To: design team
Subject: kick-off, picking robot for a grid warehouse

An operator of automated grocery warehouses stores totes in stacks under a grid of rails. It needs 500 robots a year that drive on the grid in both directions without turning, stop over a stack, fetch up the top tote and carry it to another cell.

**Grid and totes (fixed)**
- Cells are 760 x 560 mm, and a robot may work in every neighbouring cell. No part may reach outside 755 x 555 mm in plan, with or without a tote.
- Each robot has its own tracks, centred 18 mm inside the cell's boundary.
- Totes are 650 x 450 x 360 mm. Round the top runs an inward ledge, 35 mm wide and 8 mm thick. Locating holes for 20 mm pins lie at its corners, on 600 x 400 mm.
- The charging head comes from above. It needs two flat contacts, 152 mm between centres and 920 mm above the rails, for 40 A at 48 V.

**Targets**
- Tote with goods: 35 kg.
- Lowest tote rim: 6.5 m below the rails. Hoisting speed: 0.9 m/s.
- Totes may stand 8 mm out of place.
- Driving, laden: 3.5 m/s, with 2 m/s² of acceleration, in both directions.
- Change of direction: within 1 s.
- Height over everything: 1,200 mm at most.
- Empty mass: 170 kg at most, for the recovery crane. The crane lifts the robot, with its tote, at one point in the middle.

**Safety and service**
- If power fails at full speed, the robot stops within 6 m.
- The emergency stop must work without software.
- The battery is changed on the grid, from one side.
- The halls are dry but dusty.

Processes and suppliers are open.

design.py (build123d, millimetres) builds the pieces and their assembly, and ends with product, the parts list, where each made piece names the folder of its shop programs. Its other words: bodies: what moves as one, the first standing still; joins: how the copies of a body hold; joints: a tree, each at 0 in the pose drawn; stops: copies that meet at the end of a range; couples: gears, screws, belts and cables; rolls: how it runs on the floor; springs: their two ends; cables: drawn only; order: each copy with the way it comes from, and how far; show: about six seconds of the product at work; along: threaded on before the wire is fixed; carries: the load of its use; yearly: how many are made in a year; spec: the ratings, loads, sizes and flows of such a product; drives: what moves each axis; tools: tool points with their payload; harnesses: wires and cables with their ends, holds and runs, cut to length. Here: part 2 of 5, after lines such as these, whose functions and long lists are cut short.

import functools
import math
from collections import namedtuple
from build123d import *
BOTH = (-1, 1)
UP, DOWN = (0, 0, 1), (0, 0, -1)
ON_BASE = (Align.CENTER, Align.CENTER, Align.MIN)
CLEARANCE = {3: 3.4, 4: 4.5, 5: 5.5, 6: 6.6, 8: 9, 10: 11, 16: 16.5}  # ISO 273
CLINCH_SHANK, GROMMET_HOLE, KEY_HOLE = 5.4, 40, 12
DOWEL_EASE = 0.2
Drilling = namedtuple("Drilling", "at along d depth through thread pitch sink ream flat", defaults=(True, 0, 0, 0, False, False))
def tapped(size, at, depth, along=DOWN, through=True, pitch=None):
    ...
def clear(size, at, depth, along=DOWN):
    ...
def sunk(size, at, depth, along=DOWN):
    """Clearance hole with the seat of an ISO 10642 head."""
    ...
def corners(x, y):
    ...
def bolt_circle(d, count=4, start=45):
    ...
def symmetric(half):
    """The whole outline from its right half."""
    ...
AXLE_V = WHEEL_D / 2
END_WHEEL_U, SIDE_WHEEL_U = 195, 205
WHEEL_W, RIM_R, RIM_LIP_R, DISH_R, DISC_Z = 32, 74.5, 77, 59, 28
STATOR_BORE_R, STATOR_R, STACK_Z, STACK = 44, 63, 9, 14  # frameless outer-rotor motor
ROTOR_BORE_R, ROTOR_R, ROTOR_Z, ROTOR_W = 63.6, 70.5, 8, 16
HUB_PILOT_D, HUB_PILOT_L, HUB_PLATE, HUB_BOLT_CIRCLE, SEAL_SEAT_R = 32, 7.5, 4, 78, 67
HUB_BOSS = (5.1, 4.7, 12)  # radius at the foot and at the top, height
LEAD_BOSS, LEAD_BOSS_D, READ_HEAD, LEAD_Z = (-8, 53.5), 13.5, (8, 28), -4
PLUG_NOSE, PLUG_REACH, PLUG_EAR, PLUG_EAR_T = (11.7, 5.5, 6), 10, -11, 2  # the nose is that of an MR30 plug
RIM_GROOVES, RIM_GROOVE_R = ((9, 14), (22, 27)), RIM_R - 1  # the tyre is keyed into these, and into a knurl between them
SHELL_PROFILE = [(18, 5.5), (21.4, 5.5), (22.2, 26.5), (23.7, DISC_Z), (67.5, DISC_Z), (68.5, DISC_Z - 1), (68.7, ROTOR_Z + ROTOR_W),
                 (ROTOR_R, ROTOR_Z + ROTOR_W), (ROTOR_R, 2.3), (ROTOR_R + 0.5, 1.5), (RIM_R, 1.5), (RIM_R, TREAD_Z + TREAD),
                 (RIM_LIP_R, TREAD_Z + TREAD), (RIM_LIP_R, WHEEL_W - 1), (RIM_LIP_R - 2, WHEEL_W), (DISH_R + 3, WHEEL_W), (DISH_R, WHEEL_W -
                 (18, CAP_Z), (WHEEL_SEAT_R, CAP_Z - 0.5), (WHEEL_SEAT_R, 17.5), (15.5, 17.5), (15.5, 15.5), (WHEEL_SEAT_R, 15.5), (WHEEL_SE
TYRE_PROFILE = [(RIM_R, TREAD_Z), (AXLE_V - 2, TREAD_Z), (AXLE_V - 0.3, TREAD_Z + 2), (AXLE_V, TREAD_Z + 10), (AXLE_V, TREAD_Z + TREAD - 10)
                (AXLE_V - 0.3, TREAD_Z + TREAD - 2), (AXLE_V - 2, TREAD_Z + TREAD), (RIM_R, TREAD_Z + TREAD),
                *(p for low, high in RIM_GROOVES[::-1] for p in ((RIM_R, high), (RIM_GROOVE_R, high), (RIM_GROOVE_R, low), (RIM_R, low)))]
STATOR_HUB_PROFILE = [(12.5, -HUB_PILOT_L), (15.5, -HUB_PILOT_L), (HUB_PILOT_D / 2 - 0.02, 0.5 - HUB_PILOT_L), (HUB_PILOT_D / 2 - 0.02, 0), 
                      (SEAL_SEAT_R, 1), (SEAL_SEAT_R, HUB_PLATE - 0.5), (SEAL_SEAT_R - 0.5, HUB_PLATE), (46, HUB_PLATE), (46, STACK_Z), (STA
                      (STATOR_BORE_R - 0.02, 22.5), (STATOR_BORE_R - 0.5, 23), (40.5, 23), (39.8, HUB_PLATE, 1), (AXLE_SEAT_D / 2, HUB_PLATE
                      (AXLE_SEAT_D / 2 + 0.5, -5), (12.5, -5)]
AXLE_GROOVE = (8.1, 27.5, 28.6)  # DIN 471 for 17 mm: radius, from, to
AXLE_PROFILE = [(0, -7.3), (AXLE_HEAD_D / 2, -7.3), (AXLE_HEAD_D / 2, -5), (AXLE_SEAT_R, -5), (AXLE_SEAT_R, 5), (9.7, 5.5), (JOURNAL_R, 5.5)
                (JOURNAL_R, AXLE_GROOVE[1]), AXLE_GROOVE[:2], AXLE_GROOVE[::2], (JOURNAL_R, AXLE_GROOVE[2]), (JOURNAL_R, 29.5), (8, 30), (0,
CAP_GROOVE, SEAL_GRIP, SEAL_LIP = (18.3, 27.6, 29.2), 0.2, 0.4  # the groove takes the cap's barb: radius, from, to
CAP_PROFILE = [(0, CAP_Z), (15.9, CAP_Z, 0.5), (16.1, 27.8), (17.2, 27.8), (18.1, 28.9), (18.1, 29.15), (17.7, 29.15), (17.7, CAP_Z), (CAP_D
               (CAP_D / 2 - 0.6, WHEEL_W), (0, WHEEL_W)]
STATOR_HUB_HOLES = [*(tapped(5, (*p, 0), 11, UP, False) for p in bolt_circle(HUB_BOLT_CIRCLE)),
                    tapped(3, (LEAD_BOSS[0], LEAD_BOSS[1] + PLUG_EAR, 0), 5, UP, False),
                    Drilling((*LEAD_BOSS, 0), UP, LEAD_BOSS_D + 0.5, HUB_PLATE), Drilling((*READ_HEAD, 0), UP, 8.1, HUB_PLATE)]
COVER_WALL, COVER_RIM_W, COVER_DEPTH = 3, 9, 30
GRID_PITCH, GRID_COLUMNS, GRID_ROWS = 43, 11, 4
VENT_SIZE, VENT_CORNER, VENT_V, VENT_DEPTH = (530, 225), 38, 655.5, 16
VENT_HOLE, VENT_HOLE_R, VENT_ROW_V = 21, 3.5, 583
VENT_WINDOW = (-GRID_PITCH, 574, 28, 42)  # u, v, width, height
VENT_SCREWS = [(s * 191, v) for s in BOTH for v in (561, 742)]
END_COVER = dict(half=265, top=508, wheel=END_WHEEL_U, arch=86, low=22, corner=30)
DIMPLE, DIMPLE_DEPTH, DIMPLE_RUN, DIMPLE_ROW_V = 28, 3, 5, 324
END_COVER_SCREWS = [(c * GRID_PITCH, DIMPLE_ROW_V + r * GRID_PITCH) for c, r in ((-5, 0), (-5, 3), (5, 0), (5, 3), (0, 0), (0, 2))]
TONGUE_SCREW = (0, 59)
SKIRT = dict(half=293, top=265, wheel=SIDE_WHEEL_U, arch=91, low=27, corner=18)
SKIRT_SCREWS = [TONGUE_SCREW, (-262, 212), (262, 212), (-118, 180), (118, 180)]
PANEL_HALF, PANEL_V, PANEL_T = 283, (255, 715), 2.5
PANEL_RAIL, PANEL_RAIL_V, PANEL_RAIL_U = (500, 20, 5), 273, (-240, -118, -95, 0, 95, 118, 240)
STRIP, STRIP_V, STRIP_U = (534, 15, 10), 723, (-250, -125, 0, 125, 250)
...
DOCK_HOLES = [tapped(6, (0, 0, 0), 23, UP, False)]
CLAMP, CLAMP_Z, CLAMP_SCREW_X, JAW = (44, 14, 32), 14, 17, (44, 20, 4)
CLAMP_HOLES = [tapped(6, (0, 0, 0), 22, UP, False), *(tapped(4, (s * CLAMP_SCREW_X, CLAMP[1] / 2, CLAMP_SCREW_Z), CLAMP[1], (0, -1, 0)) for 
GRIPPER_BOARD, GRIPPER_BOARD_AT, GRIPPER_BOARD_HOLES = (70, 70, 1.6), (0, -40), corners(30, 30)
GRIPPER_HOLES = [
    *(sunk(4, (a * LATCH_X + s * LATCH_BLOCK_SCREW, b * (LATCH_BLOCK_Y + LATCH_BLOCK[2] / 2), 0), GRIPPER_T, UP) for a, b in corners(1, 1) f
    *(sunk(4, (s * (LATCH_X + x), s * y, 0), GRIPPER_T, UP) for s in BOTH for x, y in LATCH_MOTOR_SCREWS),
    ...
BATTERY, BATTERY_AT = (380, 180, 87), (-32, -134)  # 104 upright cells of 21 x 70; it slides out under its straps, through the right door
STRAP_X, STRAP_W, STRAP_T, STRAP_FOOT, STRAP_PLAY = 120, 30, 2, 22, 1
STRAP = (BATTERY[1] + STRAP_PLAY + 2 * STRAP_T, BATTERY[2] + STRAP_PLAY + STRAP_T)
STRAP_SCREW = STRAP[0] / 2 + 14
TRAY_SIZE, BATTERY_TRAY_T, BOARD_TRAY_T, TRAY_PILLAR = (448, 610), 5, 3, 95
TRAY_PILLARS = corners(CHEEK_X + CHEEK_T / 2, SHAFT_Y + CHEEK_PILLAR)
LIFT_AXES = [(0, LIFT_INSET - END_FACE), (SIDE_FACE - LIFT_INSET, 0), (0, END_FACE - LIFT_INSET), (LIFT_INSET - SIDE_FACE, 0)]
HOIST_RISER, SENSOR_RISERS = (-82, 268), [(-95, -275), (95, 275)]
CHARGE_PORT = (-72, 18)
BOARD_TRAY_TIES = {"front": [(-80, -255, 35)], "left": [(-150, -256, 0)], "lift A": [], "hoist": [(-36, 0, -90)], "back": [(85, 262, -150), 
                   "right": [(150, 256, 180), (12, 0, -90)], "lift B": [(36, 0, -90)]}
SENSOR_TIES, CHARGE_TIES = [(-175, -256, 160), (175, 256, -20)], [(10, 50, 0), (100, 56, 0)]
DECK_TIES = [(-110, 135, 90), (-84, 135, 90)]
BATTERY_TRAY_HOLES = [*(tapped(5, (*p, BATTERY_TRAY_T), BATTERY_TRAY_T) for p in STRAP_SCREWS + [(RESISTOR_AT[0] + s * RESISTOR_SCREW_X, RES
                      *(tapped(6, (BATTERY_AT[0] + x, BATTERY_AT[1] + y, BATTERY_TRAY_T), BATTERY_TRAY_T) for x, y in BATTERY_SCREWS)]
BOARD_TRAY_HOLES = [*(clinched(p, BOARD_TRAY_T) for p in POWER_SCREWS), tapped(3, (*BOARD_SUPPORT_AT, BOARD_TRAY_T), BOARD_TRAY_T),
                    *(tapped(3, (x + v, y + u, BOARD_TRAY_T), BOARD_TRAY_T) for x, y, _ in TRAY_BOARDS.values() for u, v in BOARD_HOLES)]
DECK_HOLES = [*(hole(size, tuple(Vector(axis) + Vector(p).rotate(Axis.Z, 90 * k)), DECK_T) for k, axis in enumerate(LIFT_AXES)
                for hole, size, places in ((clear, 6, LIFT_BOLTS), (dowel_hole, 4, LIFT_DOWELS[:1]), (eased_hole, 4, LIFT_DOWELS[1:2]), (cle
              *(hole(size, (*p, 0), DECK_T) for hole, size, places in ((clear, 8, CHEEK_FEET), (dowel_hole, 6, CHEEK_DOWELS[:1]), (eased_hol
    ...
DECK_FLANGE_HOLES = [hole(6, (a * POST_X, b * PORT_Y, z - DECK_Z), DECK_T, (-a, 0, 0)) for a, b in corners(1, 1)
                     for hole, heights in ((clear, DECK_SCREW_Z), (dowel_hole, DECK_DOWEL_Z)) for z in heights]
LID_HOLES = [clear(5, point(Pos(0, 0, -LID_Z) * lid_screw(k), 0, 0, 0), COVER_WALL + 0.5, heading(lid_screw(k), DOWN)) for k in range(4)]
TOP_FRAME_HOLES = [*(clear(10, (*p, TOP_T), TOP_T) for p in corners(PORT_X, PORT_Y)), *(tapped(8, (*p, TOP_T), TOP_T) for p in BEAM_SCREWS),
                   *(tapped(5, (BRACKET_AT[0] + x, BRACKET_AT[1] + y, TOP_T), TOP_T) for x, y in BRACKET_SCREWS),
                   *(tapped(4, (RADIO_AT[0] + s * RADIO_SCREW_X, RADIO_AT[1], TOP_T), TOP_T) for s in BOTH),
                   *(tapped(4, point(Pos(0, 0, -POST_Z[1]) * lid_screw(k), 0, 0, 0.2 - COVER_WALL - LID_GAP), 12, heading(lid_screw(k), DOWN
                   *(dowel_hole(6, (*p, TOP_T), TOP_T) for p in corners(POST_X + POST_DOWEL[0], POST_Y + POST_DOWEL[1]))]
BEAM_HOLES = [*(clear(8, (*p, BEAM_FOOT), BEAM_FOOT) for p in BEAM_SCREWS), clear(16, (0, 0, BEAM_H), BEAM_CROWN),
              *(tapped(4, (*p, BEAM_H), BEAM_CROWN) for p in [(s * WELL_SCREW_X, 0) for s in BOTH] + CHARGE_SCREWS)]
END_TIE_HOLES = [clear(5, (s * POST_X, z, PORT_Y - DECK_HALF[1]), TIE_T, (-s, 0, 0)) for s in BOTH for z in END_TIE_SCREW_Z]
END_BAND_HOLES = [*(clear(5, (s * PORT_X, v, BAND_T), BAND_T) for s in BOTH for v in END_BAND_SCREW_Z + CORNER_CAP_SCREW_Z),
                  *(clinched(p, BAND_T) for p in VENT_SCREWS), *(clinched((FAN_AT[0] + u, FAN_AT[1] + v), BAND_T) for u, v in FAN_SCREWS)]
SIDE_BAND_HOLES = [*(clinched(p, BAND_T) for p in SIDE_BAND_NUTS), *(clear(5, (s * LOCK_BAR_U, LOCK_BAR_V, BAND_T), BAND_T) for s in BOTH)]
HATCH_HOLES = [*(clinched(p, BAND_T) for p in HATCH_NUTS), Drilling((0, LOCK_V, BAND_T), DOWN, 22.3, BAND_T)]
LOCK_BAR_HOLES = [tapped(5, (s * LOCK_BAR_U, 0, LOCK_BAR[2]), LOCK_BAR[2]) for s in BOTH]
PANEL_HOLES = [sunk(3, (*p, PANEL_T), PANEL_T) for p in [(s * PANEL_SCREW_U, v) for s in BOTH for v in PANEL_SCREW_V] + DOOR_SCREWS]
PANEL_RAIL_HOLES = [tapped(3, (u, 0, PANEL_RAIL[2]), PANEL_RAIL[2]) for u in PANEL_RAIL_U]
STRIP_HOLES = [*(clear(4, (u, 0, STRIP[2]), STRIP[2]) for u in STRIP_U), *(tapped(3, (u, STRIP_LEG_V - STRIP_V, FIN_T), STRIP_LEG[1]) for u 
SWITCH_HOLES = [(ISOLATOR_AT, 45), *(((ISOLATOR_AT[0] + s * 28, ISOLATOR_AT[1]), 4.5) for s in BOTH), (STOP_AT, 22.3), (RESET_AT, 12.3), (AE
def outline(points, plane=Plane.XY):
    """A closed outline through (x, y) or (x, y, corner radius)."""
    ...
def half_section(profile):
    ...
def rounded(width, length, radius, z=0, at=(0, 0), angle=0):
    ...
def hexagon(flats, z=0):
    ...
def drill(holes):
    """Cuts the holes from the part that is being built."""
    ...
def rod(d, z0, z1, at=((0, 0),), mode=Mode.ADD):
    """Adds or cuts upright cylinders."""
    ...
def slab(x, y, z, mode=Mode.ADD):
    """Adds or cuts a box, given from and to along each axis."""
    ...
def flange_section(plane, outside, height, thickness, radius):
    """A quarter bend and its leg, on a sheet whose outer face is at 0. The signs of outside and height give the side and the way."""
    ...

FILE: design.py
def bent_edge(root, outward, half, angle, leg, thickness, radius):
    """Adds an upward bend through that angle, and its leg, to a sheet whose underside ends at root."""
    run = Vector(leg, 0).rotate(Axis.Z, angle)
    with BuildSketch(Plane(root, x_dir=outward, z_dir=Vector(outward).cross(Vector(UP)))) as section:
        with BuildLine():
            inner, outer = [CenterArc((0, radius + thickness), r, -90, angle) for r in (radius, radius + thickness)]
            Polyline(inner @ 1, inner @ 1 + run, outer @ 1 + run, outer @ 1)
            Line(inner @ 0, outer @ 0)
        make_face()
    extrude(section.sketch, half, both=True)


def hat_section(plane, width, height, foot, thickness):
    """A folded hat, bent at an inner radius of one thickness."""
    half, t = width / 2, thickness
    return outline(symmetric([(half - t, height - t, t), (half - t, 0, 2 * t), (half + foot, 0), (half + foot, t), (half, t, t), (half, height, 2 * t)]), plane)


def tie_slots(ties):
    """Cuts two slots for each cable tie from the sketch that is being built."""
    for x, y, angle in ties:
        with Locations(Location((x, y), angle)):
            with Locations((0, -6), (0, 6)):
                SlotOverall(9, 5, mode=Mode.SUBTRACT)


def key_holes(wheel, face):
    """The screws of a lowered carrier's wheels come out through these."""
    return [Drilling((s * wheel + u, AXLE_V + v, face), DOWN, KEY_HOLE, TIE_T) for s in BOTH for u, v in bolt_circle(HUB_BOLT_CIRCLE)]


# ================================================================ frame
def corner_round():
    """The rounded outer corner that the post's lip and the corner cap share."""
    x, y = POST_SIZE[0], POST_SIZE[1] + BAND_T + CORNER_CAP_T
    return outline([(-40, -40), (x, -40), (x, y, POST_CORNER), (-40, y)])


def post_section(hand):
    x, y = POST_SIZE
    with BuildSketch() as section:
        add(outline([(0, 0, 1), (x - FIN_T, 0, 1), (x - FIN_T, -FIN, 1), (x, -FIN, 1), (x, y + LIP), (x - LIP_T, y + LIP), (x - LIP_T, y), (0, y, 1)]))
        add(corner_round(), mode=Mode.INTERSECT)
        with Locations(POST_PORT):
            Circle(8.5 / 2, mode=Mode.SUBTRACT)
        if hand < 0:
            mirror(about=Plane.YZ, mode=Mode.REPLACE)
    return section.sketch


def corner_post(dowels):
    x, y = POST_SIZE
    with BuildPart() as post:
        extrude(Pos(0, 0, POST_Z[0]) * post_section(1), POST_Z[1] - POST_Z[0], UP)
        for notch in ([(0, 0), (0, FIN_FROM, 8), (-FIN, FIN_FROM), (-FIN, 0)],  # room for the wheel and the skirt
                      [(y, POST_Z[1]), (y, LIP_TO, 4), (y + LIP, LIP_TO), (y + LIP, POST_Z[1])]):  # room for the lid
            extrude(outline(notch, Plane.YZ), x, (1, 0, 0), mode=Mode.SUBTRACT)
        lead_in = [(0, POST_Z[0]), (POST_LEAD_IN * math.tan(math.radians(FLARE)), POST_Z[0]), (0, POST_Z[0] + POST_LEAD_IN)]
        extrude(outline(lead_in, Plane.XZ), y, (0, 1, 0), mode=Mode.SUBTRACT)
        drill(POST_HOLES + dowels)
    return post.part


def make_post_right():
    return corner_post(POST_DOWELS[1])


def make_post_left():
    with BuildPart() as post:
        mirror(corner_post(POST_DOWELS[-1]), Plane.YZ)
    return post.part


def corner_cap_section():
    x, y = POST_SIZE[0] - LIP_T - 0.5, POST_SIZE[1] + BAND_T
    with BuildSketch() as section:
        add(outline([(x - CORNER_CAP_W, y, 1), (x, y, 1), (x, y + CORNER_CAP_T), (x - CORNER_CAP_W, y + CORNER_CAP_T, 3)]))
        add(corner_round(), mode=Mode.INTERSECT)
    return section.sketch


def make_corner_cap():
    with BuildPart() as cap:
        extrude(Pos(0, 0, CORNER_CAP_Z[0]) * corner_cap_section(), CORNER_CAP_Z[1] - CORNER_CAP_Z[0], UP)
        drill(CORNER_CAP_HOLES)
    return cap.part


def deck_plan():
    bend = DECK_R + DECK_T
    with BuildSketch() as plan:
        RectangleRounded(2 * (DECK_HALF[0] - bend), 2 * (DECK_HALF[1] - bend), 3)
        with Locations(*corners(TAPE_X, SHAFT_Y + ROLLER_AT[0])):
            RectangleRounded(38, 90, 4, mode=Mode.SUBTRACT)
        with Locations((REEL_AT[0], REEL_AT[1] - (REEL_BED_R + REEL_R) / 2)):
            RectangleRounded(34, REEL_R - REEL_BED_R + 12, 4, mode=Mode.SUBTRACT)
        with Locations(*DOCKS):
            Circle((DOCK_D + DOCK_PLAY) / 2, mode=Mode.SUBTRACT)
        for y, length in ((-140, 150), (198, 50)):
            with Locations((0, y)):
                RectangleRounded(200, length, 20, mode=Mode.SUBTRACT)
        tie_slots(DECK_TIES)
    return plan.sketch


def make_deck():
    with BuildPart() as deck:
        extrude(deck_plan(), DECK_T, DOWN)
        for plane, outside, half in zip((Plane.XZ, Plane.YZ), DECK_HALF, DECK_FLANGE_HALF[::-1]):
            for side in BOTH:
                extrude(flange_section(plane, side * outside, -DECK_FLANGE, DECK_T, DECK_R), half, both=True)
        for a, b in corners(1, 1):  # an ear at each post spreads its screws and dowels
            slab((a * POST_X, a * (POST_X - DECK_T)), (b * POST_Y, b * DECK_FLANGE_HALF[1]), (-DECK_FLANGE, -DECK_EAR))
        drill(DECK_HOLES + DECK_FLANGE_HOLES)
    return deck.part


def side_tie_plan():
    notch = POST_Y - 3
    with BuildSketch() as plan:
        add(outline(symmetric([(END_BAND_Y, TIE_Z[0], 3), (END_BAND_Y, TIE_TAB_Z[0] - 2, 3), (notch, TIE_TAB_Z[0] - 2, 1), (notch, TIE_TAB_Z[1] + 2, 1),
                               (END_BAND_Y, TIE_TAB_Z[1] + 2, 3), (END_BAND_Y, TIE_Z[1], 3)])))
        with Locations(*((s * PORT_Y, z) for s in BOTH for z in SIDE_TIE_SCREW_Z)):
            Circle(CLEARANCE[5] / 2, mode=Mode.SUBTRACT)
    return plan.sketch


def make_side_tie():
    """Ties the posts' feet together and lines the cavity."""
    with BuildPart() as tie:
        extrude(side_tie_plan(), TIE_T, UP)
        bent_edge((0, TIE_Z[0], 0), (0, -1, 0), FLARE_HALF[1], FLARE, FLARE_LEG, TIE_T, TIE_R)
        drill(key_holes(SIDE_WHEEL_U, TIE_T))
    return tie.part


def end_tie_plan():
    return rounded(2 * (POST_X - TIE_R - TIE_T), TIE_Z[1] - TIE_Z[0], 3, at=(0, sum(TIE_Z) / 2))


def make_end_tie():
    """Its outer face is z = 0; two tabs reach back to the posts."""
    tabs = Plane.XZ.offset(-sum(TIE_TAB_Z) / 2)
    with BuildPart() as tie:
        extrude(end_tie_plan(), TIE_T, DOWN)
        for side in BOTH:
            extrude(flange_section(tabs, side * POST_X, POST_Y - DECK_HALF[1], TIE_T, TIE_R), (TIE_TAB_Z[1] - TIE_TAB_Z[0]) / 2, both=True)
        bent_edge((0, TIE_Z[0], -TIE_T), (0, -1, 0), FLARE_HALF[0], FLARE, FLARE_LEG, TIE_T, TIE_R)
        drill(END_TIE_HOLES + key_holes(END_WHEEL_U, 0))
    return tie.part


def end_band_plan():
    half = POST_X + POST_SIZE[0] - LIP_T - 1
    with BuildSketch() as plan:
        add(outline([(-half, END_BAND_LOW, 3), (-178, END_BAND_LOW, 6), (-178, 728, 12), (92, 728, 12), (92, 658, 12), (178, 658, 12), (178, END_BAND_LOW, 6),
                     (half, END_BAND_LOW, 3), (half, BAND_TOP, 3), (-half, BAND_TOP, 3)]))
        for v in range(-32, 33, 8):  # the fan's guard
            with Locations((FAN_AT[0], FAN_AT[1] + v)):
                SlotOverall(round(2 * math.sqrt(38 ** 2 - v ** 2)), 5.5, mode=Mode.SUBTRACT)
    return plan.sketch


def make_end_band():
    with BuildPart() as band:
        extrude(end_band_plan(), BAND_T, UP)
        drill(END_BAND_HOLES)
    return band.part


def side_band_plan():
    """An arch round the door's hatch."""
    half, opening = SIDE_BAND_HALF - 0.5, STRIP[0] / 2 + HATCH_GAP
    return outline(symmetric([(opening, HATCH_TOP + HATCH_GAP, 4), (opening, SIDE_BAND_LOW, 3), (half, SIDE_BAND_LOW, 3), (half, BAND_TOP, 3)]))


def make_side_band():
    with BuildPart() as band:
        extrude(side_band_plan(), BAND_T, UP)
        drill(SIDE_BAND_HOLES)
    return band.part


def make_lock_bar():
    """The hatch shuts against its front, and the lock's cam goes behind it"""
    with BuildPart() as bar:
        Box(*LOCK_BAR, align=ON_BASE)
        drill(LOCK_BAR_HOLES)
    return bar.part


def top_frame_plan():
    """A ring with pads for the beam, the switch bracket and the radio."""
    window = [(-228, -300, 20), (228, -300, 20), (228, -97, 10), (105, -97, 10), (105, -66, 10), (195, -66, 15), (195, 70, 30), (228, 200, 30), (228, 300, 20),
              (-228, 300, 20), (-228, 200, 30), (-195, 70, 30), (-195, -112, 15), (-65, -112, 10), (-65, -158, 10), (-228, -158, 15)]
    with BuildSketch() as plan:
        RectangleRounded(*TOP_SIZE, TOP_CORNER)
        add(outline(window), mode=Mode.SUBTRACT)
        with Locations(*LIFT_AXES):
            RectangleRounded(MOTOR_HATCH, MOTOR_HATCH, 12, mode=Mode.SUBTRACT)  # the lift motors come out upward
    return plan.sketch


def make_top_frame():
    with BuildPart() as frame:
        extrude(top_frame_plan(), TOP_T, UP)
        drill(TOP_FRAME_HOLES)
    return frame.part


def make_lifting_beam():
    with BuildPart() as beam:
        extrude(outline(symmetric(BEAM_SECTION), Plane.YZ), BEAM_L / 2, both=True)
        drill(BEAM_HOLES)
    return beam.part


def make_lifting_pin():
    with BuildPart() as pin:
        revolve(half_section(PIN_PROFILE), Axis.Z)
    return pin.part


def tray_plan(notch):
    """Both trays: notched round the four lift units, with an opening for the hoist's cables."""
    with BuildSketch() as plan:
        RectangleRounded(*TRAY_SIZE, 10)
        for k, axis in enumerate(LIFT_AXES):
            with Locations(Location(axis, 90 * k)):
                with Locations((0, -20)):
                    RectangleRounded(notch, notch + 40, 15, mode=Mode.SUBTRACT)
        with Locations(HOIST_RISER):
            Circle(GROMMET_HOLE / 2, mode=Mode.SUBTRACT)
        with Locations(*TRAY_PILLARS):
            Circle(CLEARANCE[8] / 2, mode=Mode.SUBTRACT)
    return plan.sketch


def battery_tray_plan():
    with BuildSketch() as plan:
        add(tray_plan(88))
        for y, length in ((BATTERY_AT[1], 140), (-2, 56), (198, 56)):
            with Locations((0, y)):
                RectangleRounded(190, length, 20, mode=Mode.SUBTRACT)
        with Locations(*SENSOR_RISERS):
            Circle(GROMMET_HOLE / 2, mode=Mode.SUBTRACT)
        tie_slots(SENSOR_TIES + CHARGE_TIES)
    return plan.sketch


def make_battery_tray():
    with BuildPart() as tray:
        extrude(battery_tray_plan(), BATTERY_TRAY_T, UP)
        drill(BATTERY_TRAY_HOLES)
    return tray.part


def board_tray_plan():
    with BuildSketch() as plan:
        add(tray_plan(92))
        with Locations(CHARGE_PORT):
            Circle(GROMMET_HOLE / 2, mode=Mode.SUBTRACT)
        tie_slots(sum(BOARD_TRAY_TIES.values(), []))
    return plan.sketch


def make_board_tray():
    with BuildPart() as tray:
        extrude(board_tray_plan(), BOARD_TRAY_T, UP)
        drill(BOARD_TRAY_HOLES)
    return tray.part


def make_battery_strap():
    with BuildPart() as strap:
        extrude(hat_section(Plane.XZ, *STRAP, STRAP_FOOT, STRAP_T), STRAP_W / 2, both=True)
        drill([clear(5, (s * STRAP_SCREW, 0, STRAP_T), STRAP_T) for s in BOTH])
    return strap.part


def make_switch_bracket():
    width, length, height = BRACKET_SIZE
    with BuildPart() as bracket:
        extrude(hat_section(Plane.YZ, length, height, BRACKET_FOOT, BRACKET_T), width / 2, both=True)
        drill([clear(5, (*p, BRACKET_T), BRACKET_T) for p in BRACKET_SCREWS])
        drill([Drilling((x - BRACKET_AT[0], y - BRACKET_AT[1], height), DOWN, d, BRACKET_T) for (x, y), d in SWITCH_HOLES])
    return bracket.part


# ================================================================ covers
# A formed cover is its outer form less the same form one wall further in. That inner form, run on below the rim, is its tool.
def tub(plan, depth, draft, edge, inset, below):
    slope = math.radians(draft)
    with BuildPart() as form:
        with BuildSketch(Plane.XY.offset(-below)):
            add(plan)
            if inset:
                offset(amount=below * math.tan(slope) - inset / math.cos(slope))
        extrude(amount=below + depth - inset, taper=draft)
        fillet(form.faces().sort_by(Axis.Z)[-1].edges(), edge - inset)
    return form.part


def dent(width, length, radius, face, inset, depth=DIMPLE_DEPTH, run=DIMPLE_RUN):
    """A shallow recess in a face at that height, as it is at inset below the outer skin."""
    grow = inset * math.tan(math.atan2(depth, run) / 2)
    with BuildPart() as recess:
        extrude(rounded(width + 2 * grow, length + 2 * grow, radius + grow), depth, taper=math.degrees(math.atan2(run, depth)))
        mirror(about=Plane.XY.offset((face - inset) / 2), mode=Mode.REPLACE)
    return recess.part


def arched_plan(half, top, wheel, arch, low, corner):
    tongue, wing = wheel - arch, AXLE_V + arch
    return outline(symmetric([(tongue, low, corner), (tongue, wing, arch), (half, wing, corner), (half, top, corner)]))


def grid(first_row):
    return [((column - GRID_COLUMNS // 2) * GRID_PITCH, first_row + row * GRID_PITCH) for row in range(GRID_ROWS) for column in range(GRID_COLUMNS)]


def vent_form(inset, below=0):
    return tub(rounded(*VENT_SIZE, VENT_CORNER, at=(0, VENT_V)), VENT_DEPTH, 10, 6, inset, below)


def vent_holes():
    return [p for p in grid(VENT_ROW_V) if p != (VENT_WINDOW[0], VENT_ROW_V)]


def make_vent_panel():
    with BuildPart() as panel:
        add(vent_form(0))
        add(vent_form(COVER_WALL, 1), mode=Mode.SUBTRACT)
        with BuildSketch():
            with Locations(*vent_holes()):
                RectangleRounded(VENT_HOLE, VENT_HOLE, VENT_HOLE_R)
            with Locations(VENT_WINDOW[:2]):
                RectangleRounded(*VENT_WINDOW[2:], VENT_HOLE_R)
        extrude(amount=VENT_DEPTH, mode=Mode.SUBTRACT)
        drill([clear(4, (*p, VENT_DEPTH), COVER_WALL) for p in VENT_SCREWS])
    return panel.part


def end_cover_form(inset, below=0):
    dimple = dent(DIMPLE, DIMPLE, 7, COVER_DEPTH, inset)
    with BuildPart() as form:
        add(tub(arched_plan(**END_COVER), COVER_DEPTH, 15, 8, inset, below))
        with Locations(*grid(DIMPLE_ROW_V)):
            add(dimple, mode=Mode.SUBTRACT)
    return form.part


def rim_notches(cover):
    """Notches in the rim, for the laser's beam and the bus cable: u, v, width, depth"""
    return [(LASER_AT[0], cover["low"] + 3, 14, 11), *([(END_RISER_U, cover["top"] - 3, 50, 18)] if cover is END_COVER else [])]


@functools.cache
def make_back_cover():
    with BuildPart() as cover:
        add(end_cover_form(0))
        add(end_cover_form(COVER_WALL, 1), mode=Mode.SUBTRACT)
        for u, v, width, depth in rim_notches(END_COVER):
            slab((u - width / 2, u + width / 2), (v - 8, v + 8), (0, depth), Mode.SUBTRACT)
        drill([sunk(3, (*TONGUE_SCREW, COVER_DEPTH), COVER_WALL), *(clear(4, (*p, COVER_DEPTH - DIMPLE_DEPTH), COVER_WALL) for p in END_COVER_SCREWS)])
    return cover.part


def make_front_cover():
    with BuildPart() as cover:
        add(make_back_cover())
        rod(ODOMETER_ARCH, 0, COVER_DEPTH, [ODOMETER_AT], Mode.SUBTRACT)
    return cover.part


def skirt_form(inset, below=0):
    """Formed taller than it is; the top wall is trimmed off so that the skirt can rise over the side panel."""
    return tub(arched_plan(**{**SKIRT, "top": SKIRT["top"] + 30}), COVER_DEPTH, 4, 6, inset, below)


@functools.cache
def make_left_skirt():
    with BuildPart() as skirt:
        add(skirt_form(0))
        add(skirt_form(COVER_WALL, 1), mode=Mode.SUBTRACT)
        split(bisect_by=Plane.XZ.offset(-SKIRT["top"]), keep=Keep.TOP)
        for u, v, width, depth in rim_notches(SKIRT):
            slab((u - width / 2, u + width / 2), (v - 8, v + 8), (0, depth), Mode.SUBTRACT)
        drill([sunk(3, (*p, COVER_DEPTH), COVER_WALL) for p in SKIRT_SCREWS])
    return skirt.part


def make_right_skirt():
    with BuildPart() as skirt:
        add(make_left_skirt())
        rod(ODOMETER_ARCH, 0, COVER_DEPTH, [ODOMETER_AT], Mode.SUBTRACT)  # arch of the second measuring wheel
    return skirt.part


def side_panel_plan():
    return rounded(2 * PANEL_HALF, PANEL_V[1] - PANEL_V[0], 3, at=(0, sum(PANEL_V) / 2))


def make_side_panel():
    with BuildPart() as panel:
        extrude(side_panel_plan(), PANEL_T, UP)
        drill(PANEL_HOLES)
    return panel.part


def make_panel_rail():
    with BuildPart() as rail:
        Box(*PANEL_RAIL, align=ON_BASE)
        drill(PANEL_RAIL_HOLES)
    return rail.part


def panel_strip_section():
    half, low, back = STRIP[1] / 2, STRIP_LEG[0] - STRIP_V, FIN_T - STRIP_LEG[1]
    return outline([(-half, 0), (half, 0), (half, STRIP[2]), (-half, STRIP[2]), (-half, FIN_T), (low, FIN_T), (low, back), (-half, back)])


def make_panel_strip():
    """Joins the side panel and the hatch into one door."""
    with BuildPart() as strip:
        extrude(Plane.YZ * panel_strip_section(), STRIP[0] / 2, both=True)
        drill(STRIP_HOLES)
    return strip.part


def hatch_plan():
    low = STRIP_V - STRIP[1] / 2
    return rounded(STRIP[0], HATCH_TOP - low, 3, at=(0, (HATCH_TOP + low) / 2))


def make_hatch():
    with BuildPart() as hatch:
        extrude(hatch_plan(), BAND_T, UP)
        drill(HATCH_HOLES)
    return hatch.part


def switch_opening(grow=0, z=0):
    with BuildSketch(Plane.XY.offset(z)) as opening:
        add(outline([(*p, 24) for p in SWITCH_OPENING]))
        if grow:
            offset(amount=grow)
    return opening.sketch


def lid_form(inset, below=0):
    def row(z, lower, upper):
        slope = (lower[1] - upper[1]) / 2 / (upper[0] - lower[0])
        less = 2 * ((z - lower[0]) * slope + inset * math.hypot(1, slope))
        return rounded(lower[1] - less, lower[2] - less, LID_CORNER - inset, z)

    lamp, aerial = Vector(LAMP_AT), Vector(AERIALS_AT[0])
    with BuildPart() as form:
        loft([row(-below, *LID_ROWS[:2]), row(LID_ROWS[1][0], *LID_ROWS[:2]), row(LID_H - inset, *LID_ROWS[1:])], ruled=True)
        fillet(form.faces().sort_by(Axis.Z)[-1].edges(), LID_EDGE - inset)
        with Locations(Location(lamp * 0.6 + aerial * 0.4, math.degrees(math.atan2((lamp - aerial).Y, (lamp - aerial).X)))):
            add(dent(116, 72, 34, LID_H, inset, LID_RECESS), mode=Mode.SUBTRACT)
        with Locations(AERIALS_AT[1]):
            add(dent(44, 44, 21, LID_H, inset, LID_RECESS), mode=Mode.SUBTRACT)
        extrude(switch_opening(11 - 0.27 * inset, LID_H - inset), LID_RECESS, taper=60)  # raised bead round the switches
    return form.part


def lid_bores():
    return [(LAMP_AT, 22.3), *((p, 12.3) for p in AERIALS_AT[:2]), *((p, 18) for p in PLUGS_AT)]


def charge_opening():
    return rounded(*CHARGE_OPENING, 6)


def make_lid():
    with BuildPart() as lid:
        add(lid_form(0))
        add(lid_form(COVER_WALL, 1), mode=Mode.SUBTRACT)
        for opening in (charge_opening(), switch_opening()):
            extrude(opening, LID_H + LID_RECESS, UP, mode=Mode.SUBTRACT)
        for at, d in lid_bores():
            rod(d, 0, LID_H, [at], Mode.SUBTRACT)
        drill(LID_HOLES)
    return lid.part


def charge_form(inset, below=0):
    slopes = [(base - top) / 2 / CHARGE_H for base, top in zip(CHARGE_BASE, CHARGE_TOP)]
    floor, mouth = (d / 2 + 0.6 * inset for d in CHARGE_WELL_D)
    with BuildPart() as form:
        loft([rounded(*(base - 2 * (z * s + inset * math.hypot(1, s)) for base, s in zip(CHARGE_BASE, slopes)), 6 - inset / 2, z) for z in (-below, CHARGE_H - inset)])
        revolve(half_section([(0, COVER_WALL - inset), (floor, COVER_WALL - inset), (mouth, CHARGE_H - inset), (0, CHARGE_H - inset)]), Axis.Z, mode=Mode.SUBTRACT)
    return form.part


def charge_plate_holes():
    return [*(Drilling((*p, CHARGE_H), DOWN, CONTACT_BUSH_D + 0.5, COVER_WALL) for p in corners(CONTACT_STUD_X, CONTACT_Y)),
            *(clear(5, (*p, CHARGE_H), COVER_WALL) for p in PILOTS), *(sunk(4, (*p, CHARGE_H), COVER_WALL) for p in CHARGE_SCREWS),
            *(clear(4, (s * WELL_SCREW_X, 0, COVER_WALL), COVER_WALL) for s in BOTH), Drilling((0, 0, COVER_WALL), DOWN, 22.5, COVER_WALL)]

def make_charging_plate():
    with BuildPart() as plate:
        add(charge_form(0))
        add(charge_form(COVER_WALL, 1), mode=Mode.SUBTRACT)
        with BuildSketch():
            for length, places in CHARGE_SLOTS.items():
                with Locations(*places):
                    SlotOverall(length, CHARGE_SLOT_W)
        extrude(amount=CHARGE_H, mode=Mode.SUBTRACT)
        drill(charge_plate_holes())
    return plate.part


def contact_holes(studs):
    return [Drilling((x, 0, CONTACT[2]), DOWN, 5, CONTACT[2]) for x in studs]


def make_charging_contact():
    with BuildPart() as contact:
        extrude(rounded(*CONTACT[:2], 3), CONTACT[2])
        drill(contact_holes((-CONTACT_STUD_X, CONTACT_STUD_X)))
    return contact.part


def make_contact_bush():
    """Takes the current from the strip to the ring terminal, and the nut's force past the plastic."""
    with BuildPart() as bush:
        revolve(half_section(CONTACT_BUSH_PROFILE), Axis.Z)
    return bush.part


def make_pilot_contact():
    with BuildPart() as contact:
        extrude(rounded(*PILOT_CONTACT[:2], 2), PILOT_CONTACT[2])
        drill(contact_holes((0,)))
    return contact.part


# ================================================================ wheels and carriers
def make_wheel_shell():
    with BuildPart() as shell:
        revolve(half_section(SHELL_PROFILE), Axis.Z)
        rod(2 * CAP_GROOVE[0], *CAP_GROOVE[1:], mode=Mode.SUBTRACT)
        for low, high in RIM_GROOVES:
            revolve(half_section([(RIM_GROOVE_R, low), (RIM_R, low), (RIM_R, high), (RIM_GROOVE_R, high)]), Axis.Z, mode=Mode.SUBTRACT)
    return shell.part


def make_tyre():
    with BuildPart() as tyre:
        revolve(half_section(TYRE_PROFILE), Axis.Z)
    return tyre.part


def hub_bosses():
    with BuildPart() as bosses:
        with Locations(*((*p, HUB_PLATE) for p in bolt_circle(HUB_BOLT_CIRCLE))):
            Cone(*HUB_BOSS, align=ON_BASE)
    return bosses.part


def make_stator_hub():
    with BuildPart() as hub:
        revolve(half_section(STATOR_HUB_PROFILE), Axis.Z)
        add(hub_bosses())
        drill(STATOR_HUB_HOLES)
    return hub.part


def make_axle():
    with BuildPart() as axle:
        revolve(half_section(AXLE_PROFILE), Axis.Z)
    return axle.part


def make_hub_cap():
    with BuildPart() as cap:
        revolve(half_section(CAP_PROFILE), Axis.Z)
    return cap.part


def carrier_plan(end):
    half, window, wheel = (END_CARRIER_HALF, END_CARRIER_WINDOW, END_WHEEL_U) if end else (SIDE_CARRIER_HALF, SIDE_CARRIER_WINDOW, SIDE_WHEEL_U)
    width, low, high = LEAD_WINDOW
    with BuildSketch() as plan:
        add(outline(symmetric(half)))
        for side in BOTH:
            add(outline([(side * u, v, r) for u, v, r in window]), mode=Mode.SUBTRACT)
            with Locations((side * wheel, AXLE_V + (low + high) / 2)):
                RectangleRounded(2 * width, high - low, 5, mode=Mode.SUBTRACT)
        with Locations(*(((-1 if end else 1) * BUS_TIE[0], BUS_TIE[1] + s * 8) for s in BOTH), *((a * LEAD_TIE[0], LEAD_TIE[1] + b * 12) for a, b in corners(1, 1))):
            Circle(4, mode=Mode.SUBTRACT)
    return plan.sketch


def dog_slot(stock=0):
    width, height, radius = DOG_SLOT
    return rounded(width - 2 * stock, height - 2 * stock, radius - stock, at=(0, DOG_V))


def carrier(end):
    with BuildPart() as plate:
        extrude(carrier_plan(end), CARRIER_T, UP)
        extrude(dog_slot(), CARRIER_T, UP, mode=Mode.SUBTRACT)
        chamfer(plate.edges(Select.LAST).group_by(Axis.Z)[-1], DOG_LEAD_IN)
        drill([Drilling((s * (END_WHEEL_U if end else SIDE_WHEEL_U), AXLE_V, 0), UP, HUB_PILOT_D, CARRIER_T) for s in BOTH])
        drill(carrier_holes(end))
        drill(block_seats(end))
    return plate.part


def make_end_carrier():
    return carrier(True)


def make_side_carrier():
    return carrier(False)


def neck_plate_plan():
    """It straddles the carrier's neck without touching it."""
    (low, bridge, top), notch = NECK_PLATE_V, NECK_HALF + NECK_FLOAT
    return outline(symmetric([(notch, NECK_PIN_V + (NECK_PIN_D + DOWEL_EASE) / 2, 5), (notch, low, 3), (NECK_PLATE_HALF, low, 5), (NECK_PLATE_HALF, top, 5),
                              (NUT_BLOCK_HALF, top, 3), (NUT_BLOCK_HALF, bridge, 5)]))


def neck_holes():
    return [clear(size, (*p, NECK_PLATE_T), NECK_PLATE_T) for size, places in ((6, NECK_SCREWS), (3, NECK_BLOCK_SCREWS)) for p in places]


def make_neck_plate():
    with BuildPart() as plate:
        extrude(neck_plate_plan(), NECK_PLATE_T, UP)
        drill(neck_holes())
    return plate.part


def arm_plan():
    x, y = ARM_EYE
    return outline([(ARM_HALF, -ARM_HALF, 7), (ARM_HALF, ARM_HALF, 7), (x - 14, ARM_HALF, 16), (x - 14, y - 14, 13), (x + 10, y - 14, 12), (x + 19, -ARM_HALF, 8)])


def make_measuring_arm():
    with BuildPart() as arm:
        extrude(arm_plan(), ARM_T, UP)
        drill([Drilling((*ARM_EYE, ARM_T), DOWN, ENCODER_D, ARM_T, sink=ENCODER_D + 1), *ARM_FACE_HOLES, *ARM_EDGE_HOLES])
    return arm.part


def make_spring_seat():
    with BuildPart() as seat:
        extrude(rounded(*SEAT[:2], 2), SEAT[2])
        drill(SEAT_FACE_HOLES + SEAT_EDGE_HOLES)
    return seat.part


def make_arm_spring():
    with BuildPart() as spring:
        rod(SPRING_D, 0, SPRING_FITTED)
        rod(SPRING_D - 2 * SPRING_WIRE, 0, SPRING_FITTED, mode=Mode.SUBTRACT)
    return spring.part


def make_measuring_wheel():
    with BuildPart() as wheel:
        revolve(half_section(ODOMETER_PROFILE), Axis.Z)
        drill(ODOMETER_HOLES)
    return wheel.part


# ================================================================ wheel lift
def nut_block_plan():
    return outline(symmetric([(NUT_BLOCK_HALF, NUT_BLOCK_FRONT, 1), (NUT_BLOCK_HALF, NUT_BLOCK_BACK, 14)]))


def make_nut_block():
    with BuildPart() as block:
        extrude(nut_block_plan(), NUT_BLOCK_H, UP)
        drill([Drilling((0, 0, NUT_BLOCK_H), DOWN, NUT_BORE, NUT_BLOCK_H, sink=NUT_BORE + 1), *NUT_BLOCK_TOP_HOLES, NUT_BLOCK_SEAT, *NUT_BLOCK_SIDE_HOLES, *NUT_BLOCK_DOWELS])
    return block.part


def make_lift_dog():
    """Its flats are greased, and bed on the slot before its screw is tightened."""
    with BuildPart() as dog:
        revolve(half_section(DOG_PROFILE), Axis.Z)
        for side in BOTH:
            slab((-DOG_D, DOG_D), (side * DOG_FLATS / 2, side * DOG_D), (0, DOG_L), Mode.SUBTRACT)
    return dog.part


def lift_cheek_section(stock=0):
    """Its front edge has a seat and a shoulder for the neck's rail; the extrusion has stock on both."""
    half, back, seat, edge = LIFT_CHEEK[0] / 2, LIFT_CHEEK[1] / 2, NECK_RAIL_Y - stock, NECK_GUIDE.rail[0] / 2
    outer, front = edge + RAIL_SHOULDER[0], NECK_RAIL_Y - RAIL_SHOULDER[1]
    with BuildSketch() as section:
        add(outline([(-half, -14, 2), (-half, seat), (edge - stock, seat), (edge - stock, front), (outer, front, 1), (outer, -16, 2),
                     *symmetric([(4, -11, 2), (4, 11, 2), (half, 14, 2), (half, back, 3)])]))
        with Locations(*((0, y) for _, y in LIFT_BOLTS[:2])):
            Circle(3.5, mode=Mode.SUBTRACT)
    return section.sketch


def make_lift_cheek():
    with BuildPart() as cheek:
        extrude(lift_cheek_section(), LIFT_CHEEK[2], UP)
        drill(LIFT_CHEEK_HOLES + LIFT_RAIL_HOLES + LIFT_CHEEK_DOWELS)
    return cheek.part


def make_bearing_plate():
    height = BEARING_PLATE[2]
    with BuildPart() as plate:
        extrude(rounded(*BEARING_PLATE[:2], 5), height)
        drill([Drilling((0, 0, height), DOWN, SCREW_BEARING[2], height - BEARING_FLOOR, sink=SCREW_BEARING[2] + 1), *BEARING_PLATE_HOLES])
        rod(BEARING_SHOULDER_D, 0, BEARING_FLOOR, mode=Mode.SUBTRACT)
    return plate.part


def make_lantern():
    """Carries the lift motor; its spigot clamps the bearings' outer rings."""
    with BuildPart() as lantern:
        revolve(half_section(LANTERN_PROFILE), Axis.Z)
        drill(LANTERN_HOLES)
    return lantern.part


# ================================================================ hoist
def make_hoist_cheek_right():
    with BuildPart() as cheek:
        extrude(outline(CHEEK_OUTLINE), CHEEK_T, UP)
        drill([Drilling((0, SHAFT_H, CHEEK_T), DOWN, HOIST_SEAT_D, HOIST_BEARING[3], sink=HOIST_SEAT_D + 1), *sum(cheek_holes(1), [])])
        rod(HOIST_BEARING[2] - 5, 0, CHEEK_T, [(0, SHAFT_H)], Mode.SUBTRACT)
    return cheek.part


def make_hoist_cheek_left():
    with BuildPart() as cheek:
        mirror(make_hoist_cheek_right(), Plane.YZ)
    return cheek.part


def make_gearbox_mount():
    with BuildPart() as mount:
        extrude(outline(MOUNT_OUTLINE), MOUNT_T, UP)
        drill([Drilling((0, MOTOR_H, MOUNT_T), DOWN, GEARBOX["pilot"], MOUNT_T, sink=GEARBOX["pilot"] + 1), *MOUNT_FACE_HOLES, *MOUNT_EDGE_HOLES])
    return mount.part


def make_idler_post():
    """It serves either belt: the idler is pushed along one of the slots to tension it."""
    with BuildPart() as post:
        Box(*IDLER_POST, align=(Align.CENTER, Align.MIN, Align.MIN))
        with BuildSketch():
            with Locations(*((0, round(idler.Y)) for idler in IDLERS)):
                SlotOverall(IDLER_SLOT, CLEARANCE[8], rotation=90)
        extrude(amount=IDLER_POST[2], mode=Mode.SUBTRACT)
        drill(IDLER_POST_HOLES)
    return post.part


def key_seats(places, d=SHAFT_D, key=KEY, side=(1, 0, 0)):
    """Cuts key seats into that side of a shaft along z."""
    with BuildSketch(Plane((0, 0, 0), x_dir=UP, z_dir=side).offset(d / 2 - key.seat)) as seats:
        with Locations(*((z, 0) for z in places)):
            SlotOverall(key.length, key.size)
    extrude(seats.sketch, key.seat, side, mode=Mode.SUBTRACT)


def keyway(d, key, z):
    """Cuts a keyway into the -y side of a bore along z."""
    slab((-key.size / 2, key.size / 2), (0, -d / 2 - key.way), z, Mode.SUBTRACT)


def end_holes(size, half, depth):
    return [tapped(size, (0, 0, s * half), depth, (0, 0, -s), False) for s in BOTH]


def make_hoist_half_shaft():
    """The end screw clamps spool, spacer and inner ring against the collar."""
    with BuildPart() as shaft:
        revolve(half_section(SHAFT_PROFILE), Axis.Z)
        key_seats(SHAFT_KEYS)
        drill(end_holes(8, SHAFT_HALF, 16)[1:])
    return shaft.part


def make_spool():
    with BuildPart() as spool:
        revolve(half_section(SPOOL_PROFILE), Axis.Z)
        slab((0, KEYWAY_TO), (-KEY.size / 2, KEY.size / 2), (0, SPOOL_L), Mode.SUBTRACT)
        drill(SPOOL_HOLES)
    return spool.part


def make_tape_roller():
    with BuildPart() as roller:
        revolve(half_section(ROLLER_PROFILE), Axis.Z)
    return roller.part


# ================================================================ gripper
def gripper_plan():
    bend, (near, far) = GRIPPER_R + GRIPPER_T, HOOK_SLOT
    with BuildSketch() as plan:
        RectangleRounded(2 * (GRIPPER_HALF[0] - bend), 2 * (GRIPPER_HALF[1] - bend), 5)
        with Locations(*corners(88, 170)):
            RectangleRounded(116, 140, 20, mode=Mode.SUBTRACT)
        with Locations(*corners(LATCH_X + (near + far) / 2, HOOK_Y + HOOK_T / 2)):
            RectangleRounded(far - near, HOOK_T + 5, 2, mode=Mode.SUBTRACT)  # their ends stop the hooks
    return plan.sketch


def make_gripper_plate():
    with BuildPart() as plate:
        extrude(gripper_plan(), GRIPPER_T, UP)
        for k in range(4):
            outward = Vector(1, 0).rotate(Axis.Z, 90 * k)
            bent_edge(outward * (GRIPPER_HALF[k % 2] - GRIPPER_R - GRIPPER_T), outward, GRIPPER_FLANGE_HALF[1 - k % 2], GRIPPER_FOLD, GRIPPER_LEG, GRIPPER_T, GRIPPER_R)
        drill(GRIPPER_HOLES)
    return plate.part


def make_latch_shaft():
    end = HOOK_Y + HOOK_T - 0.2
    with BuildPart() as shaft:
        rod(LATCH_D, -end, end)
        for a, b in corners(1, 1):
            slab((a * LATCH_FLATS / 2, a * LATCH_D), (-LATCH_D, LATCH_D), (b * HOOK_Y, b * end), Mode.SUBTRACT)
        slab((-LATCH_D, -LATCH_FLATS / 2), (-LATCH_D, LATCH_D), (LATCH_SCREW_Z - 4, LATCH_SCREW_Z + 4), Mode.SUBTRACT)
        drill(end_holes(5, end, 12))
    return shaft.part


def hook_plan():
    with BuildSketch() as eye:
        Circle(LATCH_D / 2 + 0.1)
        Rectangle(LATCH_FLATS + 0.1, 2 * LATCH_D, mode=Mode.INTERSECT)
    with BuildSketch() as plan:
        add(outline(HOOK_OUTLINE))
        add(eye.sketch, mode=Mode.SUBTRACT)
    return plan.sketch


def make_hook():
    with BuildPart() as hook:
        extrude(hook_plan(), HOOK_T, UP)
    return hook.part


def latch_block_plan():
    width, height, _ = LATCH_BLOCK
    return outline(symmetric([(width / 2, 0, 1), (width / 2, height, 12)]))


def make_latch_bearing():
    with BuildPart() as block:
        extrude(latch_block_plan(), LATCH_BLOCK[2], UP)
        drill(LATCH_BLOCK_FACE_HOLES + LATCH_BLOCK_EDGE_HOLES)
    return block.part


def make_locating_pin():
    with BuildPart() as pin:
        revolve(half_section(LOCATING_PIN_PROFILE), Axis.Z)
        drill(end_holes(6, 0, 14)[1:])
    return pin.part


def make_docking_post():
    """Its cone enters the deck and keeps the raised gripper from swinging; its shoulder is the hoist's top stop."""
    with BuildPart() as post:
        revolve(half_section(DOCK_PROFILE), Axis.Z)
        drill(DOCK_HOLES)
    return post.part


def make_tape_clamp():
    with BuildPart() as clamp:
        Box(*CLAMP, align=ON_BASE)
        drill(CLAMP_HOLES)
    return clamp.part


def jaw_holes():
    return [clear(4, (s * CLAMP_SCREW_X, 0, JAW[2]), JAW[2]) for s in BOTH]


def make_clamp_jaw():
    with BuildPart() as jaw:
        extrude(rounded(*JAW[:2], 2), JAW[2])
        drill(jaw_holes())
    return jaw.part


# ================================================================ circuit boards
def bare_board(size, holes, pegs):
    """pegs: the holes for the sockets' pegs, along the board and in from its nearer long edge."""
    with BuildPart() as board:
        Box(*size, align=ON_BASE)
        rod(3.2, 0, size[2], holes, Mode.SUBTRACT)
        rod(3, 0, size[2], [(u, math.copysign(size[1] / 2, inset) - inset) for u, inset in pegs], Mode.SUBTRACT)
    return board.part


def inverter_pegs():
    return [MINI_FIT_PEG, *((MOTOR_PORT_U + s * MEGA_FIT_PEG[0], MEGA_FIT_PEG[1]) for s in BOTH), *((ENCODER_PORT_U + s * 2.35, MICRO_FIT_PEG) for s in BOTH),
            (SENSOR_PORT_U, -MICRO_FIT_PEG)]


def make_drive_board():
    return bare_board(BOARD, BOARD_HOLES, symmetric([*inverter_pegs(), (LINK_PORT_U, -MICRO_FIT_PEG)]))


def make_wheel_board():
    return bare_board(WHEEL_BOARD, BOARD_HOLES, symmetric(inverter_pegs()))


def make_main_board():
    return bare_board(BOARD, BOARD_HOLES, [(k * BUS_PORT_PITCH + s * MINI_FIT_PEG[0], MINI_FIT_PEG[1]) for k in range(-3, 4) for s in BOTH])


def make_gripper_board():
    return bare_board(GRIPPER_BOARD, GRIPPER_BOARD_HOLES, [(0, -MICRO_FIT_PEG), *((k * LATCH_PORT_U, MICRO_FIT_PEG) for k in (-1, 0, 1))])


# ================================================================ standard parts and bought units
def make_screw(name):
    """ISO 4762 cap, ISO 7380 button or ISO 10642 countersunk screw, such as "Cap screw M3x10"."""
    kind, size = name.split()[0], name.split()[-1]
    d, length = map(int, size[1:].split("x"))
    r, lead = d / 2, min(0.12 * d, 0.6)
    if kind == "Cap":
        head, top, key = {3: 5.5, 4: 7, 5: 8.5, 6: 10, 8: 13, 10: 16}[d] / 2, d, {3: 2.5, 4: 3, 5: 4, 6: 5, 8: 6, 10: 8}[d]
        crown = [(r, 0), (head, 0), (head, 0.9 * d), (head - 0.08 * d, d)]
    elif kind == "Button":
        head, top, key = {3: 5.7, 4: 7.6, 5: 9.5, 6: 10.5, 8: 14}[d] / 2, 0.55 * d, {3: 2, 4: 2.5, 5: 3, 6: 4, 8: 5}[d]
        crown = [(r, 0), (head, 0), (head, 0.15 * top), (0.9 * head, 0.4 * top), (0.7 * head, 0.75 * top), (0.46 * head, top)]
    else:
        top, key = 0, {3: 2, 4: 2.5, 5: 3, 6: 4}[d]
        crown = [(r, -0.62 * d), (1.12 * d, 0)]
    with BuildPart() as screw:
        revolve(half_section([(0, -length), (r - lead, -length), (r, lead - length), *crown, (0, top)]), Axis.Z)
        extrude(hexagon(key, top), (0.55 if kind == "Cap" else 0.35) * d, DOWN, mode=Mode.SUBTRACT)
    return screw.part


def make_set_screw(d, length):
    with BuildPart() as screw:
        revolve(half_section([(0, -length), (0.38 * d, -length), (d / 2, 0.12 * d - length), (d / 2, 0), (0, 0)]), Axis.Z)
        extrude(hexagon(d / 2), 2, DOWN, mode=Mode.SUBTRACT)
    return screw.part


def make_shoulder_screw(d, length, thread, thread_length):
    """The shoulder's end is z = 0."""
    with BuildPart() as screw:
        rod(thread, -thread_length, 0)
        rod(d - 0.04, 0, length)
        rod(1.6 * d, length, length + 0.7 * d)
        extrude(hexagon(d / 2, length + 0.7 * d), 3, DOWN, mode=Mode.SUBTRACT)
    return screw.part


def make_nut(d, flats, height):
    with BuildPart() as nut:
        extrude(hexagon(flats), height)
        rod(d, 0, height, mode=Mode.SUBTRACT)
    return nut.part


def make_lock_nut():
    with BuildPart() as nut:
        add(make_nut(6, 10, 5.2))
        revolve(half_section([(3, 5.2), (4.7, 5.2), (4, 7), (3, 7)]), Axis.Z)
    return nut.part


def make_clinch_nut():
    with BuildPart() as nut:
        rod(7.9, 0, 2)
        rod(CLINCH_SHANK, -0.9, 0)
        rod(4, -0.9, 2, mode=Mode.SUBTRACT)
    return nut.part


def make_grommet(sheet):
    r = GROMMET_HOLE / 2
    with BuildPart() as grommet:
        revolve(half_section([(r - 3, -2, 1.5), (r + 4, -2), (r + 4, 0), (r, 0), (r, sheet), (r + 4, sheet), (r + 4, sheet + 2), (r - 3, sheet + 2, 1.5)]), Axis.Z)
    return grommet.part


def make_ring(bore, outside, width):
    """Washers, bearing rings, coils; without a bore, pins, studs and buffers."""
    with BuildPart() as ring:
        rod(outside, 0, width)
        if bore:
            rod(bore, 0, width, mode=Mode.SUBTRACT)
    return ring.part


def make_inner_ring(bearing):
    return make_ring(bearing[0], bearing[1], bearing[3])


def make_outer_ring(bearing):
    return make_ring(bearing[1] + 0.06, bearing[2], bearing[3])


PILLAR_STUD = {3: 6, 4: 6, 8: 20}


def make_pillar(d, length):
    """Hexagon spacer with a stud below and a thread above."""
    with BuildPart() as pillar:
        extrude(hexagon({3: 5.5, 4: 7, 8: 13}[d]), length)
        rod(d, -PILLAR_STUD[d], 0)
        rod(d, length - min(2.5 * d, length - 1), length, mode=Mode.SUBTRACT)
    return pillar.part


def make_key(sizes):
    with BuildPart() as key:
        with BuildSketch():
            SlotOverall(sizes.length, sizes.size)
        extrude(amount=sizes.size)
    return key.part


def make_dowel(d, length):
    with BuildPart() as pin:
        rod(d, 0, length)
        chamfer(pin.edges().filter_by(GeomType.CIRCLE), d / 10)
    return pin.part


def make_thumb_screw():
    with BuildPart() as screw:
        revolve(half_section([(0, -10), (2.4, -10), (3, -9.4), (3, 0), (12, 0, 0.5), (12, 5, 0.5), (0, 5)]), Axis.Z)
    return screw.part


def make_circlip():
    with BuildPart() as clip:
        add(make_ring(2 * AXLE_GROOVE[0], 21, 1))
        slab((0, 12), (-1, 1), (0, 1), Mode.SUBTRACT)
    return clip.part


def make_hub_stator():
    """24 wound teeth; the windings end in a socket in a potted boss."""
    with BuildPart() as stator:
        with BuildSketch(Plane.XY.offset(STACK_Z)):
            Circle(STATOR_R)
            Circle(STATOR_BORE_R, mode=Mode.SUBTRACT)
            with PolarLocations(56, 24, 7.5):
                Rectangle(16, 1.5, mode=Mode.SUBTRACT)
        extrude(amount=STACK)
        with BuildSketch(Plane.XY.offset(STACK_Z - 4)):
            with PolarLocations(54, 24):
                Rectangle(13, 10)
        extrude(amount=STACK + 8)
        rod(LEAD_BOSS_D, 0, STACK_Z, [LEAD_BOSS])
        with BuildSketch():
            with Locations(LEAD_BOSS):
                SlotOverall(*PLUG_NOSE[:2])
        extrude(amount=PLUG_NOSE[2], mode=Mode.SUBTRACT)
    return stator.part


def make_motor_plug():
    """Goes into the stator from behind the hub; its cable leaves toward +y."""
    back = 0.2 - CARRIER_T
    with BuildPart() as plug:
        with BuildSketch():
            SlotOverall(*PLUG_NOSE[:2])
        extrude(amount=PLUG_NOSE[2])
        rod(LEAD_BOSS_D + 1.5, back, 0)
        slab((-5, 5), (0, PLUG_REACH), (back, 0))
        slab((-3.5, 3.5), (0, PLUG_EAR - 3.5), (-PLUG_EAR_T, 0))
        rod(CLEARANCE[3], -PLUG_EAR_T, 0, [(0, PLUG_EAR)], Mode.SUBTRACT)
    return plug.part

def make_hub_rotor():
    """A steel ring with 28 magnets."""
    with BuildPart() as rotor:
        with BuildSketch():
            Circle(ROTOR_R - 0.02)
            Circle(ROTOR_BORE_R + 3, mode=Mode.SUBTRACT)
            with PolarLocations(ROTOR_BORE_R + 2, 28):
                Rectangle(4, 12)
        extrude(amount=ROTOR_W)
    return rotor.part


def make_wheel_seal():
    """At its free size: the steel case's rubber skin grips the hub, and the lip presses on the shell."""
    bore, lip = SEAL_SEAT_R - SEAL_GRIP, ROTOR_R + SEAL_LIP
    with BuildPart() as seal:
        revolve(half_section([(bore, 0), (69, 0), (lip, 1.8), (lip, 2.4), (69, 3), (bore, 3)]), Axis.Z)
    return seal.part


def rail_section(guide, play):
    half, top = guide.rail[0] / 2 + play, guide.rail[1]
    return outline(symmetric([(half, 0), (half, top - 4.5 + play), (half - 1.2, top - 3.5 + play), (half - 1.2, top - 2.5 - play), (half, top - 1.5 - play), (half, top + play)]), Plane.XZ)


def make_guide_rail(guide):
    top, places = guide.rail[1], [(0, v) for v in guide.holes]
    with BuildPart() as rail:
        extrude(rail_section(guide, 0), guide.length, (0, 1, 0))
        rod(3.5, 0, top, places, Mode.SUBTRACT)
        rod(6, top - RAIL_SINK, top, places, Mode.SUBTRACT)
    return rail.part


def make_guide_block(guide):
    width, length, height = guide.block
    with BuildPart() as block:
        slab((-width / 2, width / 2), (-length / 2, length / 2), (guide.gap, height))
        slab((0.5 - width / 2, width / 2 - 0.5), (-guide.caps / 2, guide.caps / 2), (guide.gap, height - 0.5))  # end caps and wipers
        extrude(rail_section(guide, 0.02), guide.caps / 2, both=True, mode=Mode.SUBTRACT)
        rod(3, height - guide.thread, height, guide.screws, Mode.SUBTRACT)
    return block.part


def make_ball_screw():
    seat = LIFT_CHEEK[2] + BEARING_FLOOR
    with BuildPart() as screw:
        rod(16, 8, seat)
        rod(12, seat, seat + 32)
        rod(SCREW_END_D, seat + 32, COUPLING_Z + COUPLING_HUB)
        key_seats([COUPLING_Z + COUPLING_SCREW_Z[0]], SCREW_END_D, SCREW_KEY, (0, -1, 0))
    return screw.part


def make_ball_nut():
    with BuildPart() as nut:
        with BuildSketch():
            Circle(24)
            Rectangle(48, 40, mode=Mode.INTERSECT)
        extrude(amount=NUT_FLANGE)
        rod(NUT_D - 0.04, -32, 0)
        rod(16.06, -32, NUT_FLANGE, mode=Mode.SUBTRACT)
        rod(5.5, 0, NUT_FLANGE, bolt_circle(NUT_BOLT_CIRCLE), Mode.SUBTRACT)
    return nut.part


def make_coupling():
    with BuildPart() as coupling:
        rod(30, 0, COUPLING_L)
        rod(10, 0, COUPLING_L, mode=Mode.SUBTRACT)  # the spider's hole
        for (d, key), z in zip(COUPLING_BORES, COUPLING_SCREW_Z):
            hub = (z - COUPLING_HUB / 2, z + COUPLING_HUB / 2)
            rod(d, *hub, mode=Mode.SUBTRACT)
            keyway(d, key, hub)
        drill([tapped(4, (0, -15, z), 12, (0, 1, 0)) for z in COUPLING_SCREW_Z])
    return coupling.part


def make_muff(side):
    """Half of a rigid shaft coupling: the cap (1) has the keyway and the screws' seats, the base (-1) the threads."""
    d, length = MUFF
    with BuildPart() as half:
        rod(d, -length / 2, length / 2)
        rod(SHAFT_D, -length / 2, length / 2, mode=Mode.SUBTRACT)
        slab((side * 0.5, side * d), (-d, d), (-length, length), Mode.INTERSECT)
        with Locations(Plane.YZ):
            rod(CLEARANCE[6] if side > 0 else 6, -d, d, MUFF_SCREWS, Mode.SUBTRACT)
            rod(10.5, MUFF_SEAT, d, MUFF_SCREWS, Mode.SUBTRACT)
        slab((0, KEYWAY_TO), (-KEY.size / 2, KEY.size / 2), (-length, length), Mode.SUBTRACT)
    return half.part
